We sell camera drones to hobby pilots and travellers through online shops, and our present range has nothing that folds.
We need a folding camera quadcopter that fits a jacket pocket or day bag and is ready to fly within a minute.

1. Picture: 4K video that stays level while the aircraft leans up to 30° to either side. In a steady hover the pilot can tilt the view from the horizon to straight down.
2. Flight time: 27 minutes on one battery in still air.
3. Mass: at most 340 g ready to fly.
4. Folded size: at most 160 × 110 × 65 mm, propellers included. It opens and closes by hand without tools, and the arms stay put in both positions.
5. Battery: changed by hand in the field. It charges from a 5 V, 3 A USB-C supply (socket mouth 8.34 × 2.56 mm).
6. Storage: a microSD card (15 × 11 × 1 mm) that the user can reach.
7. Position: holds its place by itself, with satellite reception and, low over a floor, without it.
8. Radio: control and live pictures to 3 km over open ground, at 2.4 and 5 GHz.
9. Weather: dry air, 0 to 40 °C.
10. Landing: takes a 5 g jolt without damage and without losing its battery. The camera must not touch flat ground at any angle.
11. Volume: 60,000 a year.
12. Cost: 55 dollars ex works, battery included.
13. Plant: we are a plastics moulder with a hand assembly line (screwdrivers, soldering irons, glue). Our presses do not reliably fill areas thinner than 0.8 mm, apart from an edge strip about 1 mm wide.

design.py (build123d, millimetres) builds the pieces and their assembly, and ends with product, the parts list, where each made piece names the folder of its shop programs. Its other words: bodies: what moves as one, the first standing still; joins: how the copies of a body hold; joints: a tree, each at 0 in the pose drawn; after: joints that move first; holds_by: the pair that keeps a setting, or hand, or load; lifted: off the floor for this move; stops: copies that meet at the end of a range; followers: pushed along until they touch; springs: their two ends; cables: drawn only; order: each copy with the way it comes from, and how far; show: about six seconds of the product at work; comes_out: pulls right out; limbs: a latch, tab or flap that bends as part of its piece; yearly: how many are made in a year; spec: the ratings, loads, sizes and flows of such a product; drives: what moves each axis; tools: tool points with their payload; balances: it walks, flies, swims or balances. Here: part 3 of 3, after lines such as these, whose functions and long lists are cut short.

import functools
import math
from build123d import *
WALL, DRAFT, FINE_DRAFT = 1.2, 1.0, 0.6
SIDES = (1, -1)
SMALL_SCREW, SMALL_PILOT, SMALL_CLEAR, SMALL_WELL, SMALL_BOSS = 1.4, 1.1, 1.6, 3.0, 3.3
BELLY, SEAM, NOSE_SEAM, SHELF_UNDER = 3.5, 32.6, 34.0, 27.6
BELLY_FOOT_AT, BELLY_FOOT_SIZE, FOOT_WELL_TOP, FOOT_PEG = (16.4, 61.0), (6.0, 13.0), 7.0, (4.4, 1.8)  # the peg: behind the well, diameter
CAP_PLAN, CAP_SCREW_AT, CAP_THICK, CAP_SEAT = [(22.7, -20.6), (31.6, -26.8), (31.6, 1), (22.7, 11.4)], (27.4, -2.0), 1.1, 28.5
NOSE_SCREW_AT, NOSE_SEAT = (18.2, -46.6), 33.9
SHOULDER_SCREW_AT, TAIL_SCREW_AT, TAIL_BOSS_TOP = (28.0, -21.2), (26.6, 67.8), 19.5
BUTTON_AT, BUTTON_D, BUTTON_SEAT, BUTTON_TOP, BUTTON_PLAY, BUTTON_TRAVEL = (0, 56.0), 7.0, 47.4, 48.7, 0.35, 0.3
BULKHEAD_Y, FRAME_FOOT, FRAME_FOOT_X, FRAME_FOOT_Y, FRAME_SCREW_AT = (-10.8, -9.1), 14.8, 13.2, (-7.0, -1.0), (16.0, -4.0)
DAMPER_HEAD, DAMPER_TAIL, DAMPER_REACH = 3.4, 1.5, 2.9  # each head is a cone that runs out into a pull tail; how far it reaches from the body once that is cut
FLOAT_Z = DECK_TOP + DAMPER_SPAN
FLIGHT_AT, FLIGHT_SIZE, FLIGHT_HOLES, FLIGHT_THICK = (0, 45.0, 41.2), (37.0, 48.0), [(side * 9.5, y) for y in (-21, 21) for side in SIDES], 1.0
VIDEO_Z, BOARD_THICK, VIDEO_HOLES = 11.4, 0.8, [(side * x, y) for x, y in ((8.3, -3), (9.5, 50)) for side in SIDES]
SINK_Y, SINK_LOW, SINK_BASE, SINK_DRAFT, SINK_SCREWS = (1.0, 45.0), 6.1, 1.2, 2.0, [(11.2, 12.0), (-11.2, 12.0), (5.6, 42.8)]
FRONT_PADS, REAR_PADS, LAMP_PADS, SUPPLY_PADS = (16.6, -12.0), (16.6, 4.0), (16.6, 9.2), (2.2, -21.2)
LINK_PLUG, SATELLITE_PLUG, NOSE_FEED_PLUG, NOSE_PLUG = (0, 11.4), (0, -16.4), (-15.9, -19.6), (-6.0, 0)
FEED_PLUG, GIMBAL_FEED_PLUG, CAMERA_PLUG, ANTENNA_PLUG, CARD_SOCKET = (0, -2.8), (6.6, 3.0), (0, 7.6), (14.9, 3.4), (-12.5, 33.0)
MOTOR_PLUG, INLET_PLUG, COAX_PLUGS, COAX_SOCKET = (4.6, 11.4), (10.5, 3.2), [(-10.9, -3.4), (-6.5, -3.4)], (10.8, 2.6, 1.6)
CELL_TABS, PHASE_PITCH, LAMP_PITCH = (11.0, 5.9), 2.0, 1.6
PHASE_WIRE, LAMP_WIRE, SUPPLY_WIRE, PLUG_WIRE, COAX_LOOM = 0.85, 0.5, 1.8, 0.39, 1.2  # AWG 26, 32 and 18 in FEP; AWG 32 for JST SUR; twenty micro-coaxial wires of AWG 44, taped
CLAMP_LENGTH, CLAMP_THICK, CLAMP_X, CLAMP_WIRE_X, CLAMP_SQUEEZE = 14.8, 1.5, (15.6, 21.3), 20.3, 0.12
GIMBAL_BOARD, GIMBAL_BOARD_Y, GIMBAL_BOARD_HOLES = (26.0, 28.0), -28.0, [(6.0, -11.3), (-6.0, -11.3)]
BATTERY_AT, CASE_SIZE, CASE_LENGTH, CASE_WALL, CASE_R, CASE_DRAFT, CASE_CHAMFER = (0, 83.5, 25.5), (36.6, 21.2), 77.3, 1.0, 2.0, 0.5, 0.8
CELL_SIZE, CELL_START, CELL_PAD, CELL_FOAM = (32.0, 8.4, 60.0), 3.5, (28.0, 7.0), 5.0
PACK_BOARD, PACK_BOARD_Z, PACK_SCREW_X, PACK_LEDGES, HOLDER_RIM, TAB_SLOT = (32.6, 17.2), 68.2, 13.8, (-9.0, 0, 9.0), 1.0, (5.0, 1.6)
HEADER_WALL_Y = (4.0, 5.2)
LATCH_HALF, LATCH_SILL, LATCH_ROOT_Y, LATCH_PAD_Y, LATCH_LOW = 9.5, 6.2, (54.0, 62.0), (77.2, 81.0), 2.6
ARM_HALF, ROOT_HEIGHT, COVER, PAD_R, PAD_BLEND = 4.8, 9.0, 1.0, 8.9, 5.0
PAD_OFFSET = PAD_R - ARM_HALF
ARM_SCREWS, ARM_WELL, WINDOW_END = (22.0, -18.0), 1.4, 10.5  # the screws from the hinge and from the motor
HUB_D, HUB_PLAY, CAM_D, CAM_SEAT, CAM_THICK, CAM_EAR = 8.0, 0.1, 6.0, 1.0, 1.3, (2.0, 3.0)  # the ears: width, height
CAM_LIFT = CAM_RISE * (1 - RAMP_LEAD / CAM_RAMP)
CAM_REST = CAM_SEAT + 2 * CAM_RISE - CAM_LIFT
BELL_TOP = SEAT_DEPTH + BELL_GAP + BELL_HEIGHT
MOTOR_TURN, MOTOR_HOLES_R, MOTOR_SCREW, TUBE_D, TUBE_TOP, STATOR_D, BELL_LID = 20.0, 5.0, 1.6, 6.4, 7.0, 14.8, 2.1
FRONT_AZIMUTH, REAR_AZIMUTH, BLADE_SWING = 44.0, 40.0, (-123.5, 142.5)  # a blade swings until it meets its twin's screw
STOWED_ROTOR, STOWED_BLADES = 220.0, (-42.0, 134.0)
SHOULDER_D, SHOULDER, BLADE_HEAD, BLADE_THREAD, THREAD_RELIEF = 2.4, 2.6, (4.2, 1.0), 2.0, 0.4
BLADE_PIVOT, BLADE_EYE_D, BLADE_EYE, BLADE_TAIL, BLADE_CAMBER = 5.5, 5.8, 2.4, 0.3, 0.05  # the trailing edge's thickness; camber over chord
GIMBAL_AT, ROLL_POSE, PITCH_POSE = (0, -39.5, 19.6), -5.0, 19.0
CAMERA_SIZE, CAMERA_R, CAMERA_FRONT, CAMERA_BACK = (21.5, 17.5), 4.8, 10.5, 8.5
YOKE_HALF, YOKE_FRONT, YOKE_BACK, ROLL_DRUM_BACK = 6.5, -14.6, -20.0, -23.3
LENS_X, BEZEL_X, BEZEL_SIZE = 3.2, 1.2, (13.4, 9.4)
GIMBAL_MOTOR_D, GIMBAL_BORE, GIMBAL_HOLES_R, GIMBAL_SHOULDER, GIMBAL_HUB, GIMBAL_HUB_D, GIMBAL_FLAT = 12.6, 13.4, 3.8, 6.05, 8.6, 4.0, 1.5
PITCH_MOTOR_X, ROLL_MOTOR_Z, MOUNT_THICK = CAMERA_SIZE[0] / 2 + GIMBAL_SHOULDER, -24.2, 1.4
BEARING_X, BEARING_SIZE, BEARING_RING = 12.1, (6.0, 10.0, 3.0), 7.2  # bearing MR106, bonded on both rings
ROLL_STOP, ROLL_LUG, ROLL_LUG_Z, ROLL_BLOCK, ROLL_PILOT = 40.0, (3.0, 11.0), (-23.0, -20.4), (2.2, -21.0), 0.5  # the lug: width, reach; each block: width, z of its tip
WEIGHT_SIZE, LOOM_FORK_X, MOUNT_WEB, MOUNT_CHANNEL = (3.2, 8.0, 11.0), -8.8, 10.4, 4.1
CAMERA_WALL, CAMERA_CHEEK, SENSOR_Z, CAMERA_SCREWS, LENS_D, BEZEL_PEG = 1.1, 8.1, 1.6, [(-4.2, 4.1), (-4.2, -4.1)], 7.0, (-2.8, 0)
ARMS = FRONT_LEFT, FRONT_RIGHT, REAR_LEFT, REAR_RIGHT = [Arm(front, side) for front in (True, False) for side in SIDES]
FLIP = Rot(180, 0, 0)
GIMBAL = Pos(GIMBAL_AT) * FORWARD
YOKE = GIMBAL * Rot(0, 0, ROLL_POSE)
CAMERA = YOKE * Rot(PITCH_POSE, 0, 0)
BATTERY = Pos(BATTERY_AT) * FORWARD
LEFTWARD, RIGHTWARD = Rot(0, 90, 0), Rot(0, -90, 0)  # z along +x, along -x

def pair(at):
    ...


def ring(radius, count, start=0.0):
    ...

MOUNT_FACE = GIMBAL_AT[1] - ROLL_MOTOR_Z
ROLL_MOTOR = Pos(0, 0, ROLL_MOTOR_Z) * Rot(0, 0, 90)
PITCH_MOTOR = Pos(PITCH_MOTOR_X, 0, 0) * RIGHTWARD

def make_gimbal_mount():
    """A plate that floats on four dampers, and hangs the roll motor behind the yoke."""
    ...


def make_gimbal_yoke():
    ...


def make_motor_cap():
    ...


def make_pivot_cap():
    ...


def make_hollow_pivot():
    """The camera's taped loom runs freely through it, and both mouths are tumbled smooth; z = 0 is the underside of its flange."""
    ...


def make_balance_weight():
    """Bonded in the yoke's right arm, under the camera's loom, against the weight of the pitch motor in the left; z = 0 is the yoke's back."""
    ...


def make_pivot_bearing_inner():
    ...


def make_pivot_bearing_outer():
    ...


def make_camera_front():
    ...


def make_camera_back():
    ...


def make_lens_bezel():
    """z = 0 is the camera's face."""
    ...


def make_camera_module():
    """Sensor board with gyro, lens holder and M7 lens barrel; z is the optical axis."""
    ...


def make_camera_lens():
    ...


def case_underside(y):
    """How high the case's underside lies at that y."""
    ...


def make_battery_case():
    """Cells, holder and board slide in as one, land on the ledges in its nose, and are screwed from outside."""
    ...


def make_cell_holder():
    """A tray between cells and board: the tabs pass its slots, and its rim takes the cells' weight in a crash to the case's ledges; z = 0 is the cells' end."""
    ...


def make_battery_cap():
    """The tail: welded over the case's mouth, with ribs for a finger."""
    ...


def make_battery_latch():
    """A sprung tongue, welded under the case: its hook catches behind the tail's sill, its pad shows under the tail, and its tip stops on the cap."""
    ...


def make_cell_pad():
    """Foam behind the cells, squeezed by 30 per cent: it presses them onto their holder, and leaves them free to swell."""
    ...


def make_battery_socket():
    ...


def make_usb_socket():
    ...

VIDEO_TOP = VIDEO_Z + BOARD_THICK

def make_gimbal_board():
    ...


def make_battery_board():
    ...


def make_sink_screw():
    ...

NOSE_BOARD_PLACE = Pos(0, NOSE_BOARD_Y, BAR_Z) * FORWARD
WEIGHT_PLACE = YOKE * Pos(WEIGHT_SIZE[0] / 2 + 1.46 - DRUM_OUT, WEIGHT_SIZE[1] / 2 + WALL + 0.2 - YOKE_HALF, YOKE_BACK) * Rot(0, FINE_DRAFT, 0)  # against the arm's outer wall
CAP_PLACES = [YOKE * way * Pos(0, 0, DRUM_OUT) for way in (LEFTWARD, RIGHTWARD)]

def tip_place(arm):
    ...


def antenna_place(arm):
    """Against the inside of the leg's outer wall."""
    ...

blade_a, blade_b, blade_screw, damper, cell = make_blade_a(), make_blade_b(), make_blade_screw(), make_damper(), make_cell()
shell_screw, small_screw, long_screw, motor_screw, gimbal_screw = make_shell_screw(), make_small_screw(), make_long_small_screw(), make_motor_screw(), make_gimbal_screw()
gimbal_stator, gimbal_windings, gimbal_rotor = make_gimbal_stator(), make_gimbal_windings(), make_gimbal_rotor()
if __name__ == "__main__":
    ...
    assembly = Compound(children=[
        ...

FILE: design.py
        *[place * blade_a for arm in ARMS if arm.hand > 0 for place in arm.blades],  # Blade A
        *[place * blade_b for arm in ARMS if arm.hand < 0 for place in arm.blades],  # Blade B
        *[place * blade_screw for arm in ARMS for place in arm.blades],  # Blade screw
        Location() * make_gimbal_mount(),  # Gimbal mount-1
        Pos(0, GIMBAL_BOARD_Y, FLOAT_Z + 1) * make_gimbal_board(),  # Gimbal board-1
        YOKE * make_gimbal_yoke(),  # Gimbal yoke-1
        *[place * gimbal_stator for place in (GIMBAL * ROLL_MOTOR, YOKE * PITCH_MOTOR)],  # Gimbal stator
        *[place * gimbal_windings for place in (GIMBAL * ROLL_MOTOR, YOKE * PITCH_MOTOR)],  # Gimbal windings
        *[place * gimbal_rotor for place in (YOKE * ROLL_MOTOR, CAMERA * PITCH_MOTOR)],  # Gimbal rotor
        CAP_PLACES[0] * make_motor_cap(),  # Motor cap-1
        CAP_PLACES[1] * make_pivot_cap(),  # Pivot cap-1
        YOKE * RIGHTWARD * Pos(0, 0, BEARING_X) * make_pivot_bearing_outer(),  # Pivot bearing outer-1
        CAMERA * RIGHTWARD * Pos(0, 0, BEARING_X) * make_pivot_bearing_inner(),  # Pivot bearing inner-1
        CAMERA * RIGHTWARD * Pos(0, 0, BEARING_X + BEARING_SIZE[2]) * make_hollow_pivot(),  # Hollow pivot-1
        WEIGHT_PLACE * make_balance_weight(),  # Balance weight-1
        CAMERA * make_camera_front(),  # Camera front-1
        CAMERA * make_camera_back(),  # Camera back-1
        CAMERA * Pos(0, 0, CAMERA_FRONT) * make_lens_bezel(),  # Lens bezel-1
        CAMERA * Pos(LENS_X, 0) * make_camera_module(),  # Camera module-1
        CAMERA * Pos(LENS_X, 0) * make_camera_lens(),  # Camera lens-1
        BATTERY * make_battery_case(),  # Battery case-1
        BATTERY * make_battery_cap(),  # Battery cap-1
        Location() * make_battery_latch(),  # Battery latch-1
        BATTERY * Pos(0, 0, PACK_BOARD_Z) * make_battery_board(),  # Battery board-1
        BATTERY * make_battery_socket(),  # Battery socket-1
        BATTERY * make_usb_socket(),  # Charging socket-1
        *[BATTERY * Pos(0, side * CELL_SIZE[1] / 2, CELL_START) * cell for side in SIDES],  # Cell
        BATTERY * make_cell_pad(),  # Cell pad-1
        BATTERY * Pos(0, 0, CELL_START + CELL_SIZE[2]) * make_cell_holder(),  # Cell holder-1
        *[Pos(*at, FRAME_FOOT) * shell_screw for at in pair(FRAME_SCREW_AT)],  # Shell screw
        *[Pos(*at, FOOT_WELL_TOP) * FLIP * shell_screw for at in pair(BELLY_FOOT_AT)],  # Shell screw
        *[Pos(*at, SEAM - WALL) * FLIP * shell_screw for at in pair(SHOULDER_SCREW_AT)],  # Shell screw
        *[Pos(*at, TAIL_BOSS_TOP + WALL) * shell_screw for at in pair(TAIL_SCREW_AT)],  # Shell screw
        *[Pos(*at, VIDEO_TOP) * small_screw for at in VIDEO_HOLES],  # Small screw
        *[Pos(FLIGHT_AT) * Pos(*at, FLIGHT_THICK) * small_screw for at in FLIGHT_HOLES],  # Small screw
        *[Pos(x, y + GIMBAL_BOARD_Y, FLOAT_Z + 1 + BOARD_THICK) * small_screw for x, y in GIMBAL_BOARD_HOLES],  # Small screw
        *[Pos(*at, CAP_SEAT) * FLIP * small_screw for at in pair(CAP_SCREW_AT)],  # Small screw
        *[arm.place * Pos(*at, arm.height - ARM_WELL) * long_screw for arm in ARMS for at in arm.screws],  # Long small screw
        *[CAMERA * Pos(*at, SENSOR_Z - 1) * FLIP * long_screw for at in CAMERA_SCREWS],  # Long small screw
        *[Pos(*at, NOSE_SEAT) * FLIP * long_screw for at in pair(NOSE_SCREW_AT)],  # Long small screw
        *[BATTERY * Pos(*at, PACK_BOARD_Z + BOARD_THICK + WALL) * long_screw for at in pair((PACK_SCREW_X, 0))],  # Long small screw
        *[arm.motor * Pos(*at, -WALL) * FLIP * motor_screw for arm in ARMS for at in ring(MOTOR_HOLES_R, 3)],  # Motor screw
        *[Pos(*at, VIDEO_TOP) * make_sink_screw() for at in SINK_SCREWS],  # Sink screw
        *[place * Pos(*at, -MOUNT_THICK) * FLIP * gimbal_screw for place in (GIMBAL * ROLL_MOTOR, YOKE * PITCH_MOTOR) for at in ring(GIMBAL_HOLES_R, 3)],  # Gimbal screw
    ])


# ---------------------------------------------------------------- product

GREY, DARK, BLACK = "#63676c plastic", "#4a4d52 plastic", "#1c1d20 plastic"
ROTOR_MOTOR = "brushless outrunner motor 1504, 2750 KV, 7.4 V 4 A, bell with blade bridge"
GIMBAL_MOTOR = "brushless gimbal motor 1103 with Hall angle sensor, 7.4 V 0.4 A, 6 mN m"
PIVOT_BEARING = "ball bearing MR106ZZ, 6 x 10 x 3"
RECEIVER = "GPS GLONASS BDS receiver module with 18 mm patch, 3.3 V 0.15 W"
SWITCH = "tactile switch 4.5 x 4.5 x 5, surface mount, 1.6 N"
UP, DOWN, AHEAD, ASTERN = [0, 0, 1], [0, 0, -1], [0, -1, 0], [0, 1, 0]
PITCH_RANGE = (-70, 100)  # downward from level
BATTERY_TRAVEL, LATCH_LIFT = 78, 7.5


def made(name, material, finish, **more):
    return {name: {"folder": name.lower().replace(" ", "_"), "material": material, "finish": finish, **more}}


def bought(name, what, material, finish, grams, **more):
    return {name: {"bought": what, "material": material, "finish": finish, "grams": grams, **more}}


def tapped(places, d, pitch, start, end):
    return [{"male": False, "d": d, "pitch": pitch, "from": [*at, start], "to": [*at, end]} for at in places]


def copies(name, first, count=1):
    return [f"{name}-{first + k}" for k in range(count)]


def spot(place, *at):
    return (place * Pos(*at)).position


def heading(place, *way):
    return spot(place, *way) - place.position


def put(what, way=None, travel=20, **more):
    return {"put": [what] if isinstance(what, str) else what, **({"from": way, "travel": travel} if way is not None else {}), **more}


def channel_of(arm):
    return f"{'Front' if arm.front else 'Rear'} arm {arm.name.split()[1]}-1"


def cover_of(arm):
    return f"{'Front leg' if arm.front else 'Rear cover'} {arm.name.split()[1]}-1"


def blades_of(arm):
    return copies("Blade A" if arm.hand > 0 else "Blade B", 1 if arm.front else 3, 2)


def stator_of(n):
    return [f"Motor base-{n}", f"Motor windings-{n}", *copies("Motor bearing", 2 * n - 1, 2)]


def fittings_of(arm, n):
    return [f"Leg pad-{n}", f"Leg antenna-{n}"] if arm.front else [f"Tip foot-{n - 2}", f"Arm lamp board-{n - 2}"]


def stowed(arm):
    """The turns of a rotor and its blades that lay both blades back along the arm."""
    return {f"{arm.name} rotor": (arm.heading + arm.hand * STOWED_ROTOR - arm.azimuth + 180) % 360 - 180, **{f"{arm.name} blade {k}": arm.hand * turn for k, turn in enumerate(STOWED_BLADES, 1)}}


def before_folding(arm):
    rear = REAR_LEFT if arm.side > 0 else REAR_RIGHT
    return {**stowed(rear), f"{rear.name} fold": rear.fold, **stowed(arm)} if arm.front else stowed(arm)


def arm_steps(arm, n):
    """Motor, detent, cover and its fittings go onto the channel."""
    if arm.front:
        fittings = [put(f"Leg antenna-{n}", heading(antenna_place(arm), 1, 0, 0), 34), put(f"Leg pad-{n}", DOWN)]
    else:
        fittings = [put(f"Tip foot-{n - 2}", DOWN), put(f"Arm lamp board-{n - 2}", UP)]
    return [{"group": f"{arm.name} cover", "steps": [put(cover_of(arm)), *fittings]},
            {"group": f"{arm.name} arm", "steps": [
                put(channel_of(arm)), put([*stator_of(n), f"Motor bell-{n}", f"Motor magnets-{n}"], UP), put(copies("Motor screw", 3 * n - 2, 3), DOWN),
                put(f"Hinge spring-{n}", DOWN), put(f"Hinge cam-{n}", DOWN), put(f"@{arm.name} cover", DOWN), put(copies("Long small screw", 2 * n - 1, 2), UP)]}]

def arm_run(arm, z, out):
    """A lead's way along the inner wall of an arm, out of the root's window and round the hub."""
    along = [((arm.screws[1][0], -2.65, z), (-1, 0, 0)), ((arm.screws[0][0], -2.65, z), (-1, 0, 0)), ((WINDOW_END + 1, -2.7, z), (-1, 0, 0)), ((0, -out, z), (-1, 0, 0))]
    return [[arm.name, arm.point(*at), arm.way(*way)] for at, way in along]


def in_body(side, *points):
    return [["frame", [side * at[0], *at[1:]], [side * way[0], *way[1:]]] for at, way in points]


def cores(d, route, pad_pitch, *finishes):
    """The single wires of a lead, side by side: one over the other where it runs level, one behind the other where it rises, and spread from the clamp to their pads."""
    wires = []
    for k, finish in enumerate(finishes):
        through = []
        for n, (body, at, way) in enumerate(route):
            rising = abs(Vector(way).normalized().Z) > 0.6
            beside = Vector(ASTERN) * pad_pitch if n >= len(route) - 3 else Vector(ASTERN if rising else UP) * d
            through.append([body, Vector(at) + beside * (k - (len(finishes) - 1) / 2), way])
        wires.append({"d": d, "finish": finish, "through": through})
    return wires


def under_flight(pads, side=1):
    return side * pads[0], FLIGHT_AT[1] + pads[1], FLIGHT_AT[2]


def through_clamp(pads, d):
    """Up through the comb, over the flight board's edge, and flat onto the pads."""
    x, y, z = under_flight(pads)
    return ((CLAMP_WIRE_X, y, z - CLAMP_THICK), UP), ((x + 1.1, y, z + FLIGHT_THICK + d * 0.7), (-1, 0, 0)), ((x - 0.4, y, z + FLIGHT_THICK + d / 2), (-1, 0, 0))


def motor_lead(arm):
    """Black is U, white V and red W on every motor; the right side's pads lie in the reverse order."""
    start = [[arm.name, spot(arm.motor, -5.2, 0, 2.7), DOWN], [arm.name, arm.point(arm.length - 7, 1.3, 3.1), arm.way(-1, -0.45, -0.15)]]
    if arm.front:
        inside = in_body(arm.side, ((25, -5.6, 36), (-1, 0.5, 0)), ((21.1, 1, 36), ASTERN), ((21.1, 20, 36), ASTERN), ((20.8, 26, 36), ASTERN), *through_clamp(FRONT_PADS, PHASE_WIRE))
    else:
        inside = in_body(arm.side, ((25.2, 52, 9.3), (-1, -0.3, 0.1)), ((21.1, 50.6, 15), UP), ((21, 49.6, 31), UP), *through_clamp(REAR_PADS, PHASE_WIRE))
    return cores(PHASE_WIRE, start + arm_run(arm, 3.5, 5.1) + inside, PHASE_PITCH, *("black rubber", "white rubber", "red rubber")[::arm.side])


def antenna_lead(arm):
    start = [[arm.name, spot(antenna_place(arm), 13, 0, 0.6), UP], [arm.name, arm.point(arm.length + 5, PAD_OFFSET + 2.6, 3.6), arm.way(-1, 0, 0)],
             [arm.name, arm.point(arm.length - 9, 1.5, 4.8), arm.way(-1, -0.5, 0.1)]]
    inside = in_body(arm.side, ((22, -2, 37.9), (-0.7, 0.7, 0)), ((19.2, 3, 33), DOWN), ((19.4, ANTENNA_PLUG[1], 17.5), DOWN), ((*ANTENNA_PLUG, PLUG_TOP), (-1, 0, 0)))
    return {"d": 0.8, "finish": "grey rubber", "through": start + arm_run(arm, 5.3, 4.9) + inside}


def lamp_lead(arm):
    start = [[arm.name, spot(tip_place(arm), -3, 0, COVER + BOARD_THICK + 0.4), arm.way(-1, 0, 0)], [arm.name, arm.point(arm.length - 12, -2.2, 2.9 + 1.2), arm.way(-1, -0.2, 0.3)]]
    inside = in_body(arm.side, ((24.8, 53.6, 11.6), (-1, -0.1, 0.2)), ((21.1, 53, 17), UP), ((21, 53.8, 31), UP), *through_clamp(LAMP_PADS, LAMP_WIRE))
    return cores(LAMP_WIRE, start + arm_run(arm, 5.35, 4.9) + inside, LAMP_PITCH, "red rubber", "black rubber")


def loom(d, finish, *points):
    return {"d": d, "finish": finish, "through": [list(p) if len(p) == 3 else ["frame", *p] for p in points]}


def ribbon(d, *points, count=4):
    """Wires that lie side by side across the aircraft."""
    through = loom(d, None, *points)["through"]
    return [{"d": d, "finish": "black rubber", "through": [[body, Vector(at) + Vector((k - (count - 1) / 2) * d, 0, 0), way] for body, at, way in through]} for k in range(count)]


def on(body, place, at, way):
    return body, spot(place, *at), heading(place, *way)


NUMBERED = list(enumerate(ARMS, 1))
PLUG_Y, PLUG_Z, PLUG_TOP = GIMBAL_BOARD_Y + MOTOR_PLUG[1] + 1.6, FLOAT_Z + 1 + BOARD_THICK + 0.8, VIDEO_TOP + 2.2
COAX_IN, COAX_OUT = [[x - side * COAX_SOCKET[1] / 2, GIMBAL_BOARD_Y + y, PLUG_Z + 0.3] for side, (x, y) in zip(SIDES, COAX_PLUGS)]
PITCH_AXIS = heading(YOKE, 1, 0, 0)
LATCH_HINGE = (0, LATCH_ROOT_Y[1], case_underside(LATCH_ROOT_Y[1]) - 0.6)

product = {
    "name": "Folding camera quadcopter",
    "yearly": 60000,
    "balances": True,
    "pieces": {
        **{k: v for name in ("Lower shell", "Top shell", "Hinge cap left", "Hinge cap right", "Battery cap") for k, v in made(name, "PC-ABS", GREY).items()},
        **{k: v for name in ("Front arm", "Rear arm", "Front leg", "Rear cover") for hand in ("left", "right") for k, v in made(f"{name} {hand}", "PA6-GF30", GREY).items()},
        **{k: v for name in ("Inner frame", "Gimbal yoke", "Motor cap", "Pivot cap", "Camera back", "Battery case", "Battery latch", "Cell holder") for k, v in made(name, "PC-ABS", BLACK).items()},
        **made("Camera front", "PC-ABS", "#2f3135 plastic"), **made("Lens bezel", "PC-ABS", "silver paint"), **made("Gimbal mount", "PC", BLACK),
        **made("Eye grille", "PC-ABS", DARK), **made("Power button", "PC-ABS", DARK), **made("Light bar", "PC", "white plastic"), **made("Tip foot", "PC", "#3a3d40 translucent plastic"),
        **made("Blade A", "PA6-GF30", "#55595c plastic"), **made("Blade B", "PA6-GF30", "#55595c plastic"),
        **made("Blade screw", "cold-heading steel C10C", "blackened steel", threads=[{"male": True, "d": MOTOR_SCREW, "pitch": 0.35, "from": [0, 0, -BLADE_THREAD], "to": [0, 0, -0.35]}]),
        **made("Belly foot", "rubber EPDM", "black rubber"), **made("Leg pad", "rubber EPDM", "black rubber"), **made("Damper", "silicone", "black rubber"), **made("Cell pad", "foam", "black foam"),
        **made("Hinge cam", "acetal (POM)", "white plastic"), **made("Hinge spring", "spring steel", "steel"), **made("Hollow pivot", "brass C360", "brass"),
        **made("Hinge pin", "stainless steel 304", "steel"), **made("Wire clamp", "rubber EPDM", "black rubber"), **made("Balance weight", "brass C360", "brass"),
        **made("Heat sink", "aluminium A380", "aluminium", threads=tapped(SINK_SCREWS, MOTOR_SCREW, 0.35, 0, SINK_LOW - VIDEO_Z)),
        **{k: v for name in ("Flight board", "Video board", "Gimbal board", "Battery board", "Nose lamp board", "Arm lamp board") for k, v in made(name, "FR4", "green").items()},
        **bought("Motor base", ROTOR_MOTOR, "aluminium", "aluminium", 1.0, threads=tapped(ring(MOTOR_HOLES_R, 3), MOTOR_SCREW, 0.35, 0, 2)),
        **bought("Motor windings", ROTOR_MOTOR, "copper on silicon steel", "copper", 4.4),
        **bought("Motor bearing", ROTOR_MOTOR, "steel", "steel", 0.2),
        **bought("Motor bell", ROTOR_MOTOR, "steel", "aluminium", 3.2, threads=tapped(ring(BLADE_PIVOT, 2), MOTOR_SCREW, 0.35, BELL_TOP - THREAD_RELIEF, BELL_TOP - BELL_LID)),
        **bought("Motor magnets", ROTOR_MOTOR, "neodymium", "nickel", 1.0),
        **bought("Gimbal stator", GIMBAL_MOTOR, "aluminium", "black anodised", 0.8, threads=tapped(ring(GIMBAL_HOLES_R, 3), SMALL_SCREW, 0.3, 0, 1.7)),
        **bought("Gimbal windings", GIMBAL_MOTOR, "copper on silicon steel", "copper", 1.3),
        **bought("Gimbal rotor", GIMBAL_MOTOR, "steel", "blackened steel", 2.0),
        **bought("Pivot bearing outer", PIVOT_BEARING, "steel", "steel", 0.5), **bought("Pivot bearing inner", PIVOT_BEARING, "steel", "steel", 0.25),
        **bought("Camera module", "camera module 4K with gyro, M7 lens 100 degrees, 3.3 V 0.4 W", "plastic", "black plastic", 2.6),
        **bought("Camera lens", "camera module 4K with gyro, M7 lens 100 degrees, 3.3 V 0.4 W", "glass", "#2b2452 plastic", 0.2),
        **bought("Satellite module", RECEIVER, "FR4", "green", 2.4),
        **bought("Satellite patch", RECEIVER, "ceramic", "#d8c9a3 plastic", 6.2),
        **bought("Flow camera", "optical flow sensor module with lens, 3.3 V 0.03 W", "plastic", "black plastic", 0.5),
        **bought("Belly lamp", "white LED 3 mm on spacer, 20 mA", "plastic", "clear", 0.15),
        **bought("Image processor", "image processor chip with DRAM in its package, QFN-88 10 x 10, 1.5 W", "plastic", "black plastic", 0.3),
        **bought("Thermal pad", "thermal pad 10 x 10 x 1, 3 W/mK", "silicone", "blue rubber", 0.2),
        **bought("Radio chip", "radio chip 2.4 and 5 GHz, QFN-56 7 x 7, 2 W", "plastic", "black plastic", 0.15),
        **bought("Radio pad", "thermal pad 7 x 7 x 1, 3 W/mK", "silicone", "blue rubber", 0.1),
        **bought("Rotor driver", "sensorless driver chip MCT8316A, VQFN-40 5 x 7", "plastic", "black plastic", 0.1),
        **bought("Driver sink", "self-adhesive heat sink 9 x 9 x 3.5", "aluminium", "black anodised", 0.4),
        **bought("Leg antenna", "self-adhesive strip antenna 2.4 and 5 GHz with coaxial lead", "FR4", "black plastic", 0.4),
        **bought("Power switch", SWITCH, "plastic", "black plastic", 0.1),
        **bought("Switch plunger", SWITCH, "plastic", "black plastic", 0.02),
        **bought("Cell", "lithium polymer pouch cell 843260, 3.7 V, 2000 mAh, 10 C, with flat tabs of 4 x 0.2", "lithium polymer", "aluminium", 39),
        **bought("Battery socket", "battery blade socket, 4 poles, 2.8 pitch, 10 A a pole", "PBT", "black plastic", 1.0),
        **bought("Battery header", "battery blade plug, 4 poles, 2.8 pitch, 10 A a pole", "PBT", "black plastic", 0.9),
        **bought("Charging socket", "USB-C receptacle, upright, 5 V 3 A", "stainless steel", "steel", 0.6),
        "Hinge clip": {"bought": "DIN6799 2.3"}, "Hinge shim": {"bought": "NYLON M3"},
        "Shell screw": {"bought": "TAPPING 1.7x6", "finish": "blackened steel"},
        "Small screw": {"bought": "TAPPING 1.4x4", "finish": "blackened steel"},
        "Long small screw": {"bought": "TAPPING 1.4x5", "finish": "blackened steel"},
        "Motor screw": {"bought": "ISO7045 M1.6x3"}, "Sink screw": {"bought": "ISO7045 M1.6x4"},
        **bought("Gimbal screw", "wafer head screw M1.4 x 3 with nylon patch", "steel", "blackened steel", 0.06, threads=[{"male": True, "d": SMALL_SCREW, "pitch": 0.3, "from": [0, 0, 0], "to": [0, 0, -3]}]),
    },
    "bodies": {
        "frame": ["Lower shell-1"],  # the gimbal mount and the satellite module float on their dampers, and count as frame
        **{arm.name: [channel_of(arm), cover_of(arm), f"Hinge spring-{n}", f"Hinge shim-{n}", *stator_of(n), *fittings_of(arm, n), *copies("Motor screw", 3 * n - 2, 3), *copies("Long small screw", 2 * n - 1, 2)] for n, arm in NUMBERED},
        **{f"{arm.name} cam": [f"Hinge cam-{n}"] for n, arm in NUMBERED},
        **{f"{arm.name} bell": [f"Motor bell-{n}", f"Motor magnets-{n}", *copies("Blade screw", 2 * n - 1, 2)] for n, arm in NUMBERED},
        **{f"{arm.name} blade {k}": [blade] for arm in ARMS for k, blade in enumerate(blades_of(arm), 1)},
        "yoke": ["Gimbal yoke-1", "Gimbal rotor-1", "Gimbal stator-2", "Gimbal windings-2", "Motor cap-1", "Pivot cap-1", "Pivot bearing outer-1", "Balance weight-1", *copies("Gimbal screw", 4, 3)],
        "camera": ["Camera front-1", "Camera back-1", "Lens bezel-1", "Camera module-1", "Camera lens-1", "Gimbal rotor-2", "Pivot bearing inner-1", "Hollow pivot-1", *copies("Long small screw", 9, 2)],
        "battery": ["Battery case-1", "Battery cap-1", "Battery latch-1", "Battery board-1", "Battery socket-1", "Charging socket-1", "Cell-1", "Cell-2", "Cell pad-1", "Cell holder-1", *copies("Long small screw", 13, 2)],
        "button": ["Power button-1", "Switch plunger-1"],
    },
    # The gimbal's screws clamp plastic: they have a dry patch, get no liquid locker, and are driven to 12 N mm. The other screws into metal are set with thread locker.
    # The battery's welds are ultrasonic, and their energy directors are left out
    "joins": [
        *[join for n, _ in NUMBERED for join in (["Lower shell-1", f"Hinge pin-{n}", "overmould"], [f"Wire clamp-{n}", "Flight board-1", "glue"],
                                                 [f"Rotor driver-{n}", "Flight board-1", "solder"], [f"Driver sink-{n}", f"Rotor driver-{n}", "glue"])],
        *[join for n in (1, 2) for join in (
            [f"Eye grille-{n}", "Top shell-1", "glue"], [f"Belly foot-{n}", "Lower shell-1", "glue"], [f"Leg pad-{n}", cover_of(ARMS[n - 1]), "glue"], [f"Leg antenna-{n}", cover_of(ARMS[n - 1]), "glue"],
            [f"Tip foot-{n}", cover_of(ARMS[n + 1]), "glue"], [f"Arm lamp board-{n}", f"Tip foot-{n}", "glue"])],
        *[[f"Damper-{n}", plate, "snap"] for n in range(1, 9) for plate in ("Inner frame-1", "Gimbal mount-1" if n < 5 else "Satellite module-1")],
        ["Light bar-1", "Top shell-1", "glue"], ["Nose lamp board-1", "Light bar-1", "glue"], ["Battery header-1", "Inner frame-1", "glue"], ["Power switch-1", "Flight board-1", "solder"],
        *[[part, "Video board-1", "solder"] for part in ("Image processor-1", "Radio chip-1", "Flow camera-1", "Belly lamp-1")],
        ["Thermal pad-1", "Image processor-1", "glue"], ["Radio pad-1", "Radio chip-1", "glue"], ["Power button-1", "Switch plunger-1", "press"],
        ["Gimbal rotor-1", "Gimbal yoke-1", "glue"], ["Motor cap-1", "Gimbal yoke-1", "glue"], ["Pivot cap-1", "Gimbal yoke-1", "glue"], ["Pivot bearing outer-1", "Gimbal yoke-1", "glue"],
        ["Gimbal rotor-2", "Camera front-1", "glue"], ["Hollow pivot-1", "Camera front-1", "glue"], ["Hollow pivot-1", "Pivot bearing inner-1", "glue"], ["Lens bezel-1", "Camera front-1", "glue"],
        ["Balance weight-1", "Gimbal yoke-1", "glue"], ["Camera lens-1", "Camera module-1", "glue"],
        ["Battery cap-1", "Battery case-1", "weld"], ["Battery latch-1", "Battery case-1", "weld"], ["Battery socket-1", "Battery board-1", "solder"], ["Charging socket-1", "Battery board-1", "solder"],
        ["Cell-1", "Cell-2", "glue"], ["Cell pad-1", "Cell-1", "glue"], ["Cell holder-1", "Cell-1", "glue"], ["Cell pad-1", "Battery cap-1", "glue"],
    ],
    "joints": [
        *[{"name": f"{arm.name} fold", "type": "hinge", "on": "frame", "moves": arm.name, "at": arm.point(0, 0, ROOT_HEIGHT / 2), "axis": UP, "range": sorted((0, arm.fold)),
           "after": before_folding(arm), "holds_by": [f"Hinge cam-{n}", "Lower shell-1"], "lifted": True} for n, arm in NUMBERED],
        *[{"name": f"{arm.name} detent", "type": "slide", "on": arm.name, "moves": f"{arm.name} cam", "at": arm.point(0, 0, CAM_REST + 1), "axis": UP, "range": [0, CAM_LIFT]} for arm in ARMS],
        *[{"name": f"{arm.name} rotor", "type": "hinge", "on": arm.name, "moves": f"{arm.name} bell", "at": spot(arm.rotor, 0, 0, 4), "axis": UP} for arm in ARMS],
        *[{"name": f"{arm.name} blade {k}", "type": "hinge", "on": f"{arm.name} bell", "moves": f"{arm.name} blade {k}", "at": spot(place, 0, 0, BLADE_EYE / 2), "axis": UP,
           "range": sorted(arm.hand * end for end in BLADE_SWING), "holds_by": "load"}
          for arm in ARMS for k, place in enumerate(arm.blades, 1)],
        # the controller keeps the roll within 35 degrees, 5 short of each stop
        {"name": "roll", "type": "hinge", "on": "frame", "moves": "yoke", "at": spot(GIMBAL, 0, 0, ROLL_MOTOR_Z + 3), "axis": AHEAD, "range": [-ROLL_STOP - ROLL_POSE, ROLL_STOP - ROLL_POSE]},
        {"name": "pitch", "type": "hinge", "on": "yoke", "moves": "camera", "at": GIMBAL_AT, "axis": PITCH_AXIS, "range": [end - PITCH_POSE for end in PITCH_RANGE]},
        {"name": "battery", "type": "slide", "on": "frame", "moves": "battery", "at": BATTERY_AT, "axis": ASTERN, "range": [0, BATTERY_TRAVEL], "comes_out": True, "after": {"latch": LATCH_LIFT},
         "holds_by": ["Battery latch-1", "Lower shell-1"]},
        {"name": "button", "type": "slide", "on": "frame", "moves": "button", "at": [*BUTTON_AT, BUTTON_SEAT], "axis": DOWN, "range": [0, BUTTON_TRAVEL], "holds_by": ["Switch plunger-1", "Power switch-1"]},
    ],
    "limbs": [{"name": "latch", "of": "Battery latch-1", "box": [[-LATCH_HALF - 1, LATCH_ROOT_Y[1] + 0.6, 0], [LATCH_HALF + 1, LATCH_PAD_Y[1] + 1, 16]], "at": LATCH_HINGE, "axis": [1, 0, 0], "range": [0, LATCH_LIFT]}],
    "stops": [*[{"joint": f"{arm.name} fold", "at": at, "between": [cover_of(arm) if arm.front and at else channel_of(arm), "Top shell-1" if arm.front else "Lower shell-1"]}
                for arm in ARMS for at in (0, arm.fold)],
              *[{"joint": "roll", "at": side * ROLL_STOP - ROLL_POSE, "between": ["Gimbal yoke-1", "Gimbal mount-1"]} for side in SIDES]],
    "followers": [{"joint": f"{arm.name} detent", "between": [f"Hinge cam-{n}", "Lower shell-1"], "toward": -1} for n, arm in NUMBERED],
    "springs": [{"copy": f"Hinge spring-{n}", "from": [arm.name, arm.point(0, 0, ROOT_HEIGHT - WALL)], "to": [f"{arm.name} cam", arm.point(0, 0, CAM_REST + CAM_THICK)]} for n, arm in NUMBERED],
    # Rotors: 2750 rpm/V give 3.5 mN m an ampere, so 2.5 A rated and 4 A peak; 15,000 rpm under load.
    "drives": [
        *[{"joint": f"{arm.name} rotor", "by": [f"Motor windings-{n}", f"Motor bell-{n}"], "rated": 0.0087, "peak": 0.014, "speed": 90000} for n, arm in NUMBERED],
        *[{"joint": joint, "by": [f"Gimbal stator-{n}", f"Gimbal rotor-{n}"], "rated": 0.003, "peak": 0.006, "speed": 100} for n, joint in ((1, "roll"), (2, "pitch"))],
    ],
    "tools": [{"on": "Camera front-1", "at": spot(CAMERA, LENS_X, 0, CAMERA_FRONT), "payload_kg": 0}],
    # Rails: 7.4 V from the two cells, 5 A in hover and 18 A peak, through the pack's 20 A fuse and protection (it trips above 37 A when hot), its socket and two leads to the flight board;
    #   7.4 V 1.5 A switched there by the power button's transistor, for all but the rotors' drivers and the rear lamps; two 1 A contacts each way take it to the video board,
    #   and three 0.5 A contacts each way take 0.9 A of it on to the gimbal board;
    #   3.3 V 0.6 A on the flight board (controller, gyro, barometer, satellite module); 3.3 V 2 A on the video board, and from it 0.9 and 1.5 V for the processor's core and memory;
    #   3.3 V 0.15 A on the gimbal board and on the nose board; 5 V 3 A in at the pack's USB-C.
    # Rotor motors: a sensorless driver each on the flight board, 8 A peak, set up over I2C; a three-wire lead along the arm and round the hub, soldered from above. No brakes or encoders.
    # Gimbal motors with their angle sensors: two drivers on the gimbal board, 1 A; one ribbon each, the pitch motor's with a loop behind the yoke.
    # Camera: a micro-coaxial loom through the hollow pivot and a loop behind the yoke to the gimbal board, whose controller reads its gyro; a second one takes its four lanes to the video board.
    # Flow camera and belly lamp sit on the video board; a coaxial lead goes to each leg's antenna.
    # Compass and nose lamp: on the nose board, 45 mm from the battery's leads; a loose five-wire lead with a plug at each end goes to the flight board.
    # Rear lamps: two wires each from the flight board. Stop: the radio's stop key puts the drivers to sleep, and so does the power button, which then cuts the switched rail;
    #   pulling the battery cuts all rails. The battery goes in one way only: its contacts lie off centre.
    "cables": [
        *[wire for arm in ARMS for wire in motor_lead(arm)], *[antenna_lead(arm) for arm in ARMS[:2]], *[wire for arm in ARMS[2:] for wire in lamp_lead(arm)],
        *[loom(SUPPLY_WIRE, finish, ([side * 1.4, HEADER_WALL_Y[0] - 1.2, 29], AHEAD), ([side * 1.4, -3, 34.8], UP), ([side * 1.4, 3, 40.7], ASTERN), ([side * 1.4, 11, 40.2], [0, 1, -0.15]),
               ([side * 2, 18.5, 38.6], ASTERN), (under_flight(SUPPLY_PADS, side), [0, 1, 1.2])) for side, finish in zip(SIDES, ("red rubber", "black rubber"))],
        *ribbon(0.65, ([0, FLIGHT_AT[1] + LINK_PLUG[1] - 3, 39.8], AHEAD), ([-1, 43.5, 40.4], [-0.2, -1, 0]), ([-4.6, 24, 39.8], AHEAD), ([-4.6, 4, 40.6], AHEAD), ([-4.6, -3.5, 34], DOWN),
                ([*FEED_PLUG, VIDEO_TOP + 2.9], DOWN), count=6),
        *ribbon(PLUG_WIRE, ([0, FLIGHT_AT[1] + SATELLITE_PLUG[1] - 1.6, 43.3], AHEAD), ([0, 18.6, 43.4], AHEAD)),
        loom(3.3 * PLUG_WIRE, "black rubber", ([*GIMBAL_FEED_PLUG, PLUG_TOP], UP), ([5.2, -4.5, 26], UP), ([5, -5, 38], UP), ([12, -8.5, 44], [1, -0.4, 0.2]), ([19.2, -17.5, 44.9], AHEAD),
             ([INLET_PLUG[0] + 1.6, GIMBAL_BOARD_Y + INLET_PLUG[1], PLUG_Z], [-1, 0, 0])),
        *ribbon(PLUG_WIRE, ([0, MOUNT_FACE, GIMBAL_AT[2]], ASTERN), ([-1, -12.6, 22.5], [-0.3, 0, 1]), ([-MOTOR_PLUG[0], -12.6, 33], UP), ([-MOTOR_PLUG[0], -12.2, 42.6], UP),
                ([-MOTOR_PLUG[0], PLUG_Y, PLUG_Z], AHEAD), count=6),
        *ribbon(PLUG_WIRE, on("yoke", YOKE, (14.6, 0, -6.3), (0, 0, -1)), on("yoke", YOKE, (14.2, 0, YOKE_BACK), (0, 0, -1)), ([15.5, -15.6, 15.5], DOWN), ([12, -13.8, 12], [-0.7, 0.7, 0]),
                ([8, -12.2, 17], [-0.3, 0, 1]), ([MOTOR_PLUG[0], -12.2, 42.6], UP), ([MOTOR_PLUG[0], PLUG_Y, PLUG_Z], AHEAD), count=6),
        loom(COAX_LOOM, "black rubber", on("camera", CAMERA, (-0.5, 0, 0), (-1, 0, 0)), on("camera", CAMERA, (-8, 0, 0), (-1, 0, 0)), on("yoke", YOKE, (-12.8, 0, 1.5), (-1, 0, 0)),
             on("yoke", YOKE, (-16.5, 0.6, -2.2), (0, 0.2, -1)), on("yoke", YOKE, (-14.6, 4, -9.5), (0, 0, -1)), on("yoke", YOKE, (-14.3, 4, YOKE_BACK), (0, 0, -1)),
             ([-16.6, -14.4, 20.5], DOWN), ([-12.8, -12.8, 16.2], [1, 0.1, 0]), ([LOOM_FORK_X, -12.6, 20.5], UP), ([LOOM_FORK_X, -12.7, FLOAT_Z], UP),
             ([-10.8, -17.5, 46.6], [-0.5, -1, 0]), ([-16.2, -27.2, 46], AHEAD), (COAX_IN, [1, 0, 0])),
        loom(COAX_LOOM, "black rubber", (COAX_OUT, [1, 0, 0.2]), ([-0.6, -26.5, 47], ASTERN), ([0, -12, 47.2], ASTERN), ([-0.5, -6.3, 41], DOWN), ([-2.5, -6.5, 28], [-0.3, 0, -1]),
             ([-6.8, -3.5, 19.5], [-0.1, 0.6, -0.8]), ([-3.5, 2, 14.3], [0.6, 0.7, -0.3]), ([CAMERA_PLUG[0], CAMERA_PLUG[1] - COAX_SOCKET[1] / 2, VIDEO_TOP + 1.1], ASTERN)),
        loom(2.7 * PLUG_WIRE, "black rubber", on("frame", NOSE_BOARD_PLACE, (*NOSE_PLUG, -BOARD_THICK - 2.2), (0, 0, -1)), ([-10, -42, 40.3], [-1, 0.1, 0]), ([-15.5, -41.6, 40.3], [-1, 0.1, 0]),
             ([-19.3, -37, 40.3], ASTERN), ([-19.3, -16, 40.3], ASTERN), ([-15, -6, 40.6], ASTERN), ([-20.4, 4, 41], ASTERN), ([-17, 12, 41.4], [0, 1, 0.3]), ([-16.6, 19.5, 46], [0.2, 1, 0.2]),
             ([NOSE_FEED_PLUG[0], FLIGHT_AT[1] + NOSE_FEED_PLUG[1], FLIGHT_AT[2] + FLIGHT_THICK + 2.2], [0.2, 0.5, -0.8])),
        *[loom(1.2, "nickel", on("battery", BATTERY, (x, y, CELL_START + CELL_SIZE[2]), UP), on("battery", BATTERY, (x, y, PACK_BOARD_Z + BOARD_THICK), UP))
          for x, _ in pair(CELL_TABS) for y in (-CELL_TABS[1], CELL_TABS[1])],
    ],
    "order": [
        *[step for n, arm in NUMBERED for step in arm_steps(arm, n)],
        {"group": "video", "steps": [
            put("Video board-1"), put(["Image processor-1", "Radio chip-1", "Flow camera-1", "Belly lamp-1"], DOWN), put(["Thermal pad-1", "Radio pad-1"], DOWN),
            put("Heat sink-1", DOWN), put(copies("Sink screw", 1, 3), UP)]},
        {"group": "camera", "steps": [
            put("Camera front-1"), put(["Camera module-1", "Camera lens-1"], heading(CAMERA, 0, 0, -1)), put("Camera back-1", heading(CAMERA, 0, 0, -1)),
            put(copies("Long small screw", 9, 2), heading(CAMERA, 0, 0, -1)), put("Lens bezel-1", heading(CAMERA, 0, 0, 1))]},
        {"group": "pitch motor", "steps": [put(["Gimbal stator-2", "Gimbal windings-2", "Gimbal rotor-2"]), put("Motor cap-1", PITCH_AXIS), put(copies("Gimbal screw", 4, 3), PITCH_AXIS)]},
        # the camera's plug goes end-on through bearing and pivot, and down the yoke's arm before the weight is in
        {"group": "yoke", "steps": [
            put("Gimbal yoke-1"), put(["Pivot bearing outer-1", "Pivot bearing inner-1"], -PITCH_AXIS), put("@camera", AHEAD, 30), put("@pitch motor", PITCH_AXIS),
            put("Hollow pivot-1", -PITCH_AXIS), put("Pivot cap-1", -PITCH_AXIS), put("Balance weight-1", heading(WEIGHT_PLACE, 0, 0, -1))]},
        # the gimbal is built, plugged and tried on the bench
        {"group": "gimbal", "steps": [
            put("Gimbal mount-1"), put(["Gimbal stator-1", "Gimbal windings-1", "Gimbal rotor-1"], AHEAD), put(copies("Gimbal screw", 1, 3), ASTERN), put("@yoke", AHEAD, 30),
            put("Gimbal board-1", UP), put(copies("Small screw", 9, 2), UP)]},
        {"group": "flight", "steps": [
            put("Flight board-1"), put(["Power switch-1", "Switch plunger-1", *copies("Rotor driver", 1, 4)], UP), put(["Power button-1", *copies("Driver sink", 1, 4)], UP), put(copies("Wire clamp", 1, 4), DOWN)]},
        {"group": "core", "steps": [put("Inner frame-1"), put("Battery header-1", DOWN, 30), put(copies("Damper", 1, 8), UP), put("@gimbal", path=[[0, 0, DAMPER_REACH + 0.1], [0, -45, 0]])]},
        {"group": "light", "steps": [put("Light bar-1"), put("Nose lamp board-1", ASTERN)]},
        {"group": "top", "steps": [put("Top shell-1"), put("@light", path=[[0, 3, 0], [0, 0, -30]]), put(copies("Eye grille", 1, 2), AHEAD)]},
        # the cells' tabs are soldered on the board's open front face
        {"group": "cells", "steps": [put("Cell-1"), put("Cell-2", DOWN), put("Cell pad-1", ASTERN)]},
        {"group": "pack", "steps": [put("Battery board-1"), put(["Battery socket-1", "Charging socket-1"], AHEAD), put("Cell holder-1", ASTERN), put("@cells", ASTERN)]},
        {"group": "battery", "steps": [put("Battery case-1"), put("Battery latch-1", DOWN), put("@pack", ASTERN, 85), put(copies("Long small screw", 13, 2), AHEAD), put("Battery cap-1", ASTERN)]},
        put(copies("Hinge pin", 1, 4)), put("Lower shell-1", DOWN, 40),  # the pins stand in the mould, and the shell is moulded round their heads
        put("@video", UP, 35), put(copies("Small screw", 1, 4), UP, 30),
        *[put(f"@{arm.name} arm", UP, 50) for arm in ARMS], put(copies("Hinge shim", 1, 4), UP, 40), *[put(f"Hinge clip-{n}", arm.way(1, 0, 0), 12) for n, arm in NUMBERED],
        # both antennas and the three inner leads are plugged to the video board in the open hull; those leads come up through the deck's window, and are plugged on top.
        # The core comes down aft of its place, so that the gimbal passes the bay's rim
        put("@core", path=[[0, 0, 3], [0, 4.5, 5.2], [0, 0, 45]]), put(copies("Shell screw", 1, 2), UP, 40), put(copies("Shell screw", 3, 2), DOWN),
        # the flight board is plugged and takes the battery's leads while in hand, and the arms' wires once it is screwed down
        put("@flight", UP), put(copies("Small screw", 5, 4), UP), put(["Satellite module-1", "Satellite patch-1"], UP),
        put("@top", UP, 40), put(copies("Shell screw", 5, 2), DOWN, 35), put(copies("Shell screw", 7, 2), UP, 35),
        put(copies("Long small screw", 11, 2), path=[[0, 0, -7], [0, -25, 0]]),  # for the driver, the yoke is turned to its stop
        put(["Hinge cap left-1", "Hinge cap right-1", "Belly foot-1", "Belly foot-2"], DOWN, 30), put(copies("Small screw", 11, 2), DOWN, 30),
        put([blade for arm in ARMS for blade in blades_of(arm)], UP), put(copies("Blade screw", 1, 8), UP), put("@battery", ASTERN, BATTERY_TRAVEL + 5),
    ],
    "show": [
        {"move": {"pitch": 60, "roll": 25, **{f"{arm.name} rotor": arm.hand * 720 for arm in ARMS}}, "seconds": 1.5, "steady": True},
        {"light": True, "move": {"pitch": -45, "roll": -20, **{f"{arm.name} rotor": arm.hand * 1800 for arm in ARMS}}, "seconds": 1.5, "steady": True},
        {"move": {"pitch": -PITCH_POSE, "roll": -ROLL_POSE, **{joint: turn + arm.hand * 2160 * joint.endswith("rotor") for arm in ARMS for joint, turn in stowed(arm).items()}}, "seconds": 1},
        {"move": {f"{arm.name} fold": arm.fold for arm in ARMS[2:]}, "seconds": 1},
        {"move": {f"{arm.name} fold": arm.fold for arm in ARMS[:2]}, "seconds": 1},
    ],
    "spec": {"size": [None, None, 56], "grams": 304, "volts": 7.4, "watts": 39, "run_hours": 0.34},
}
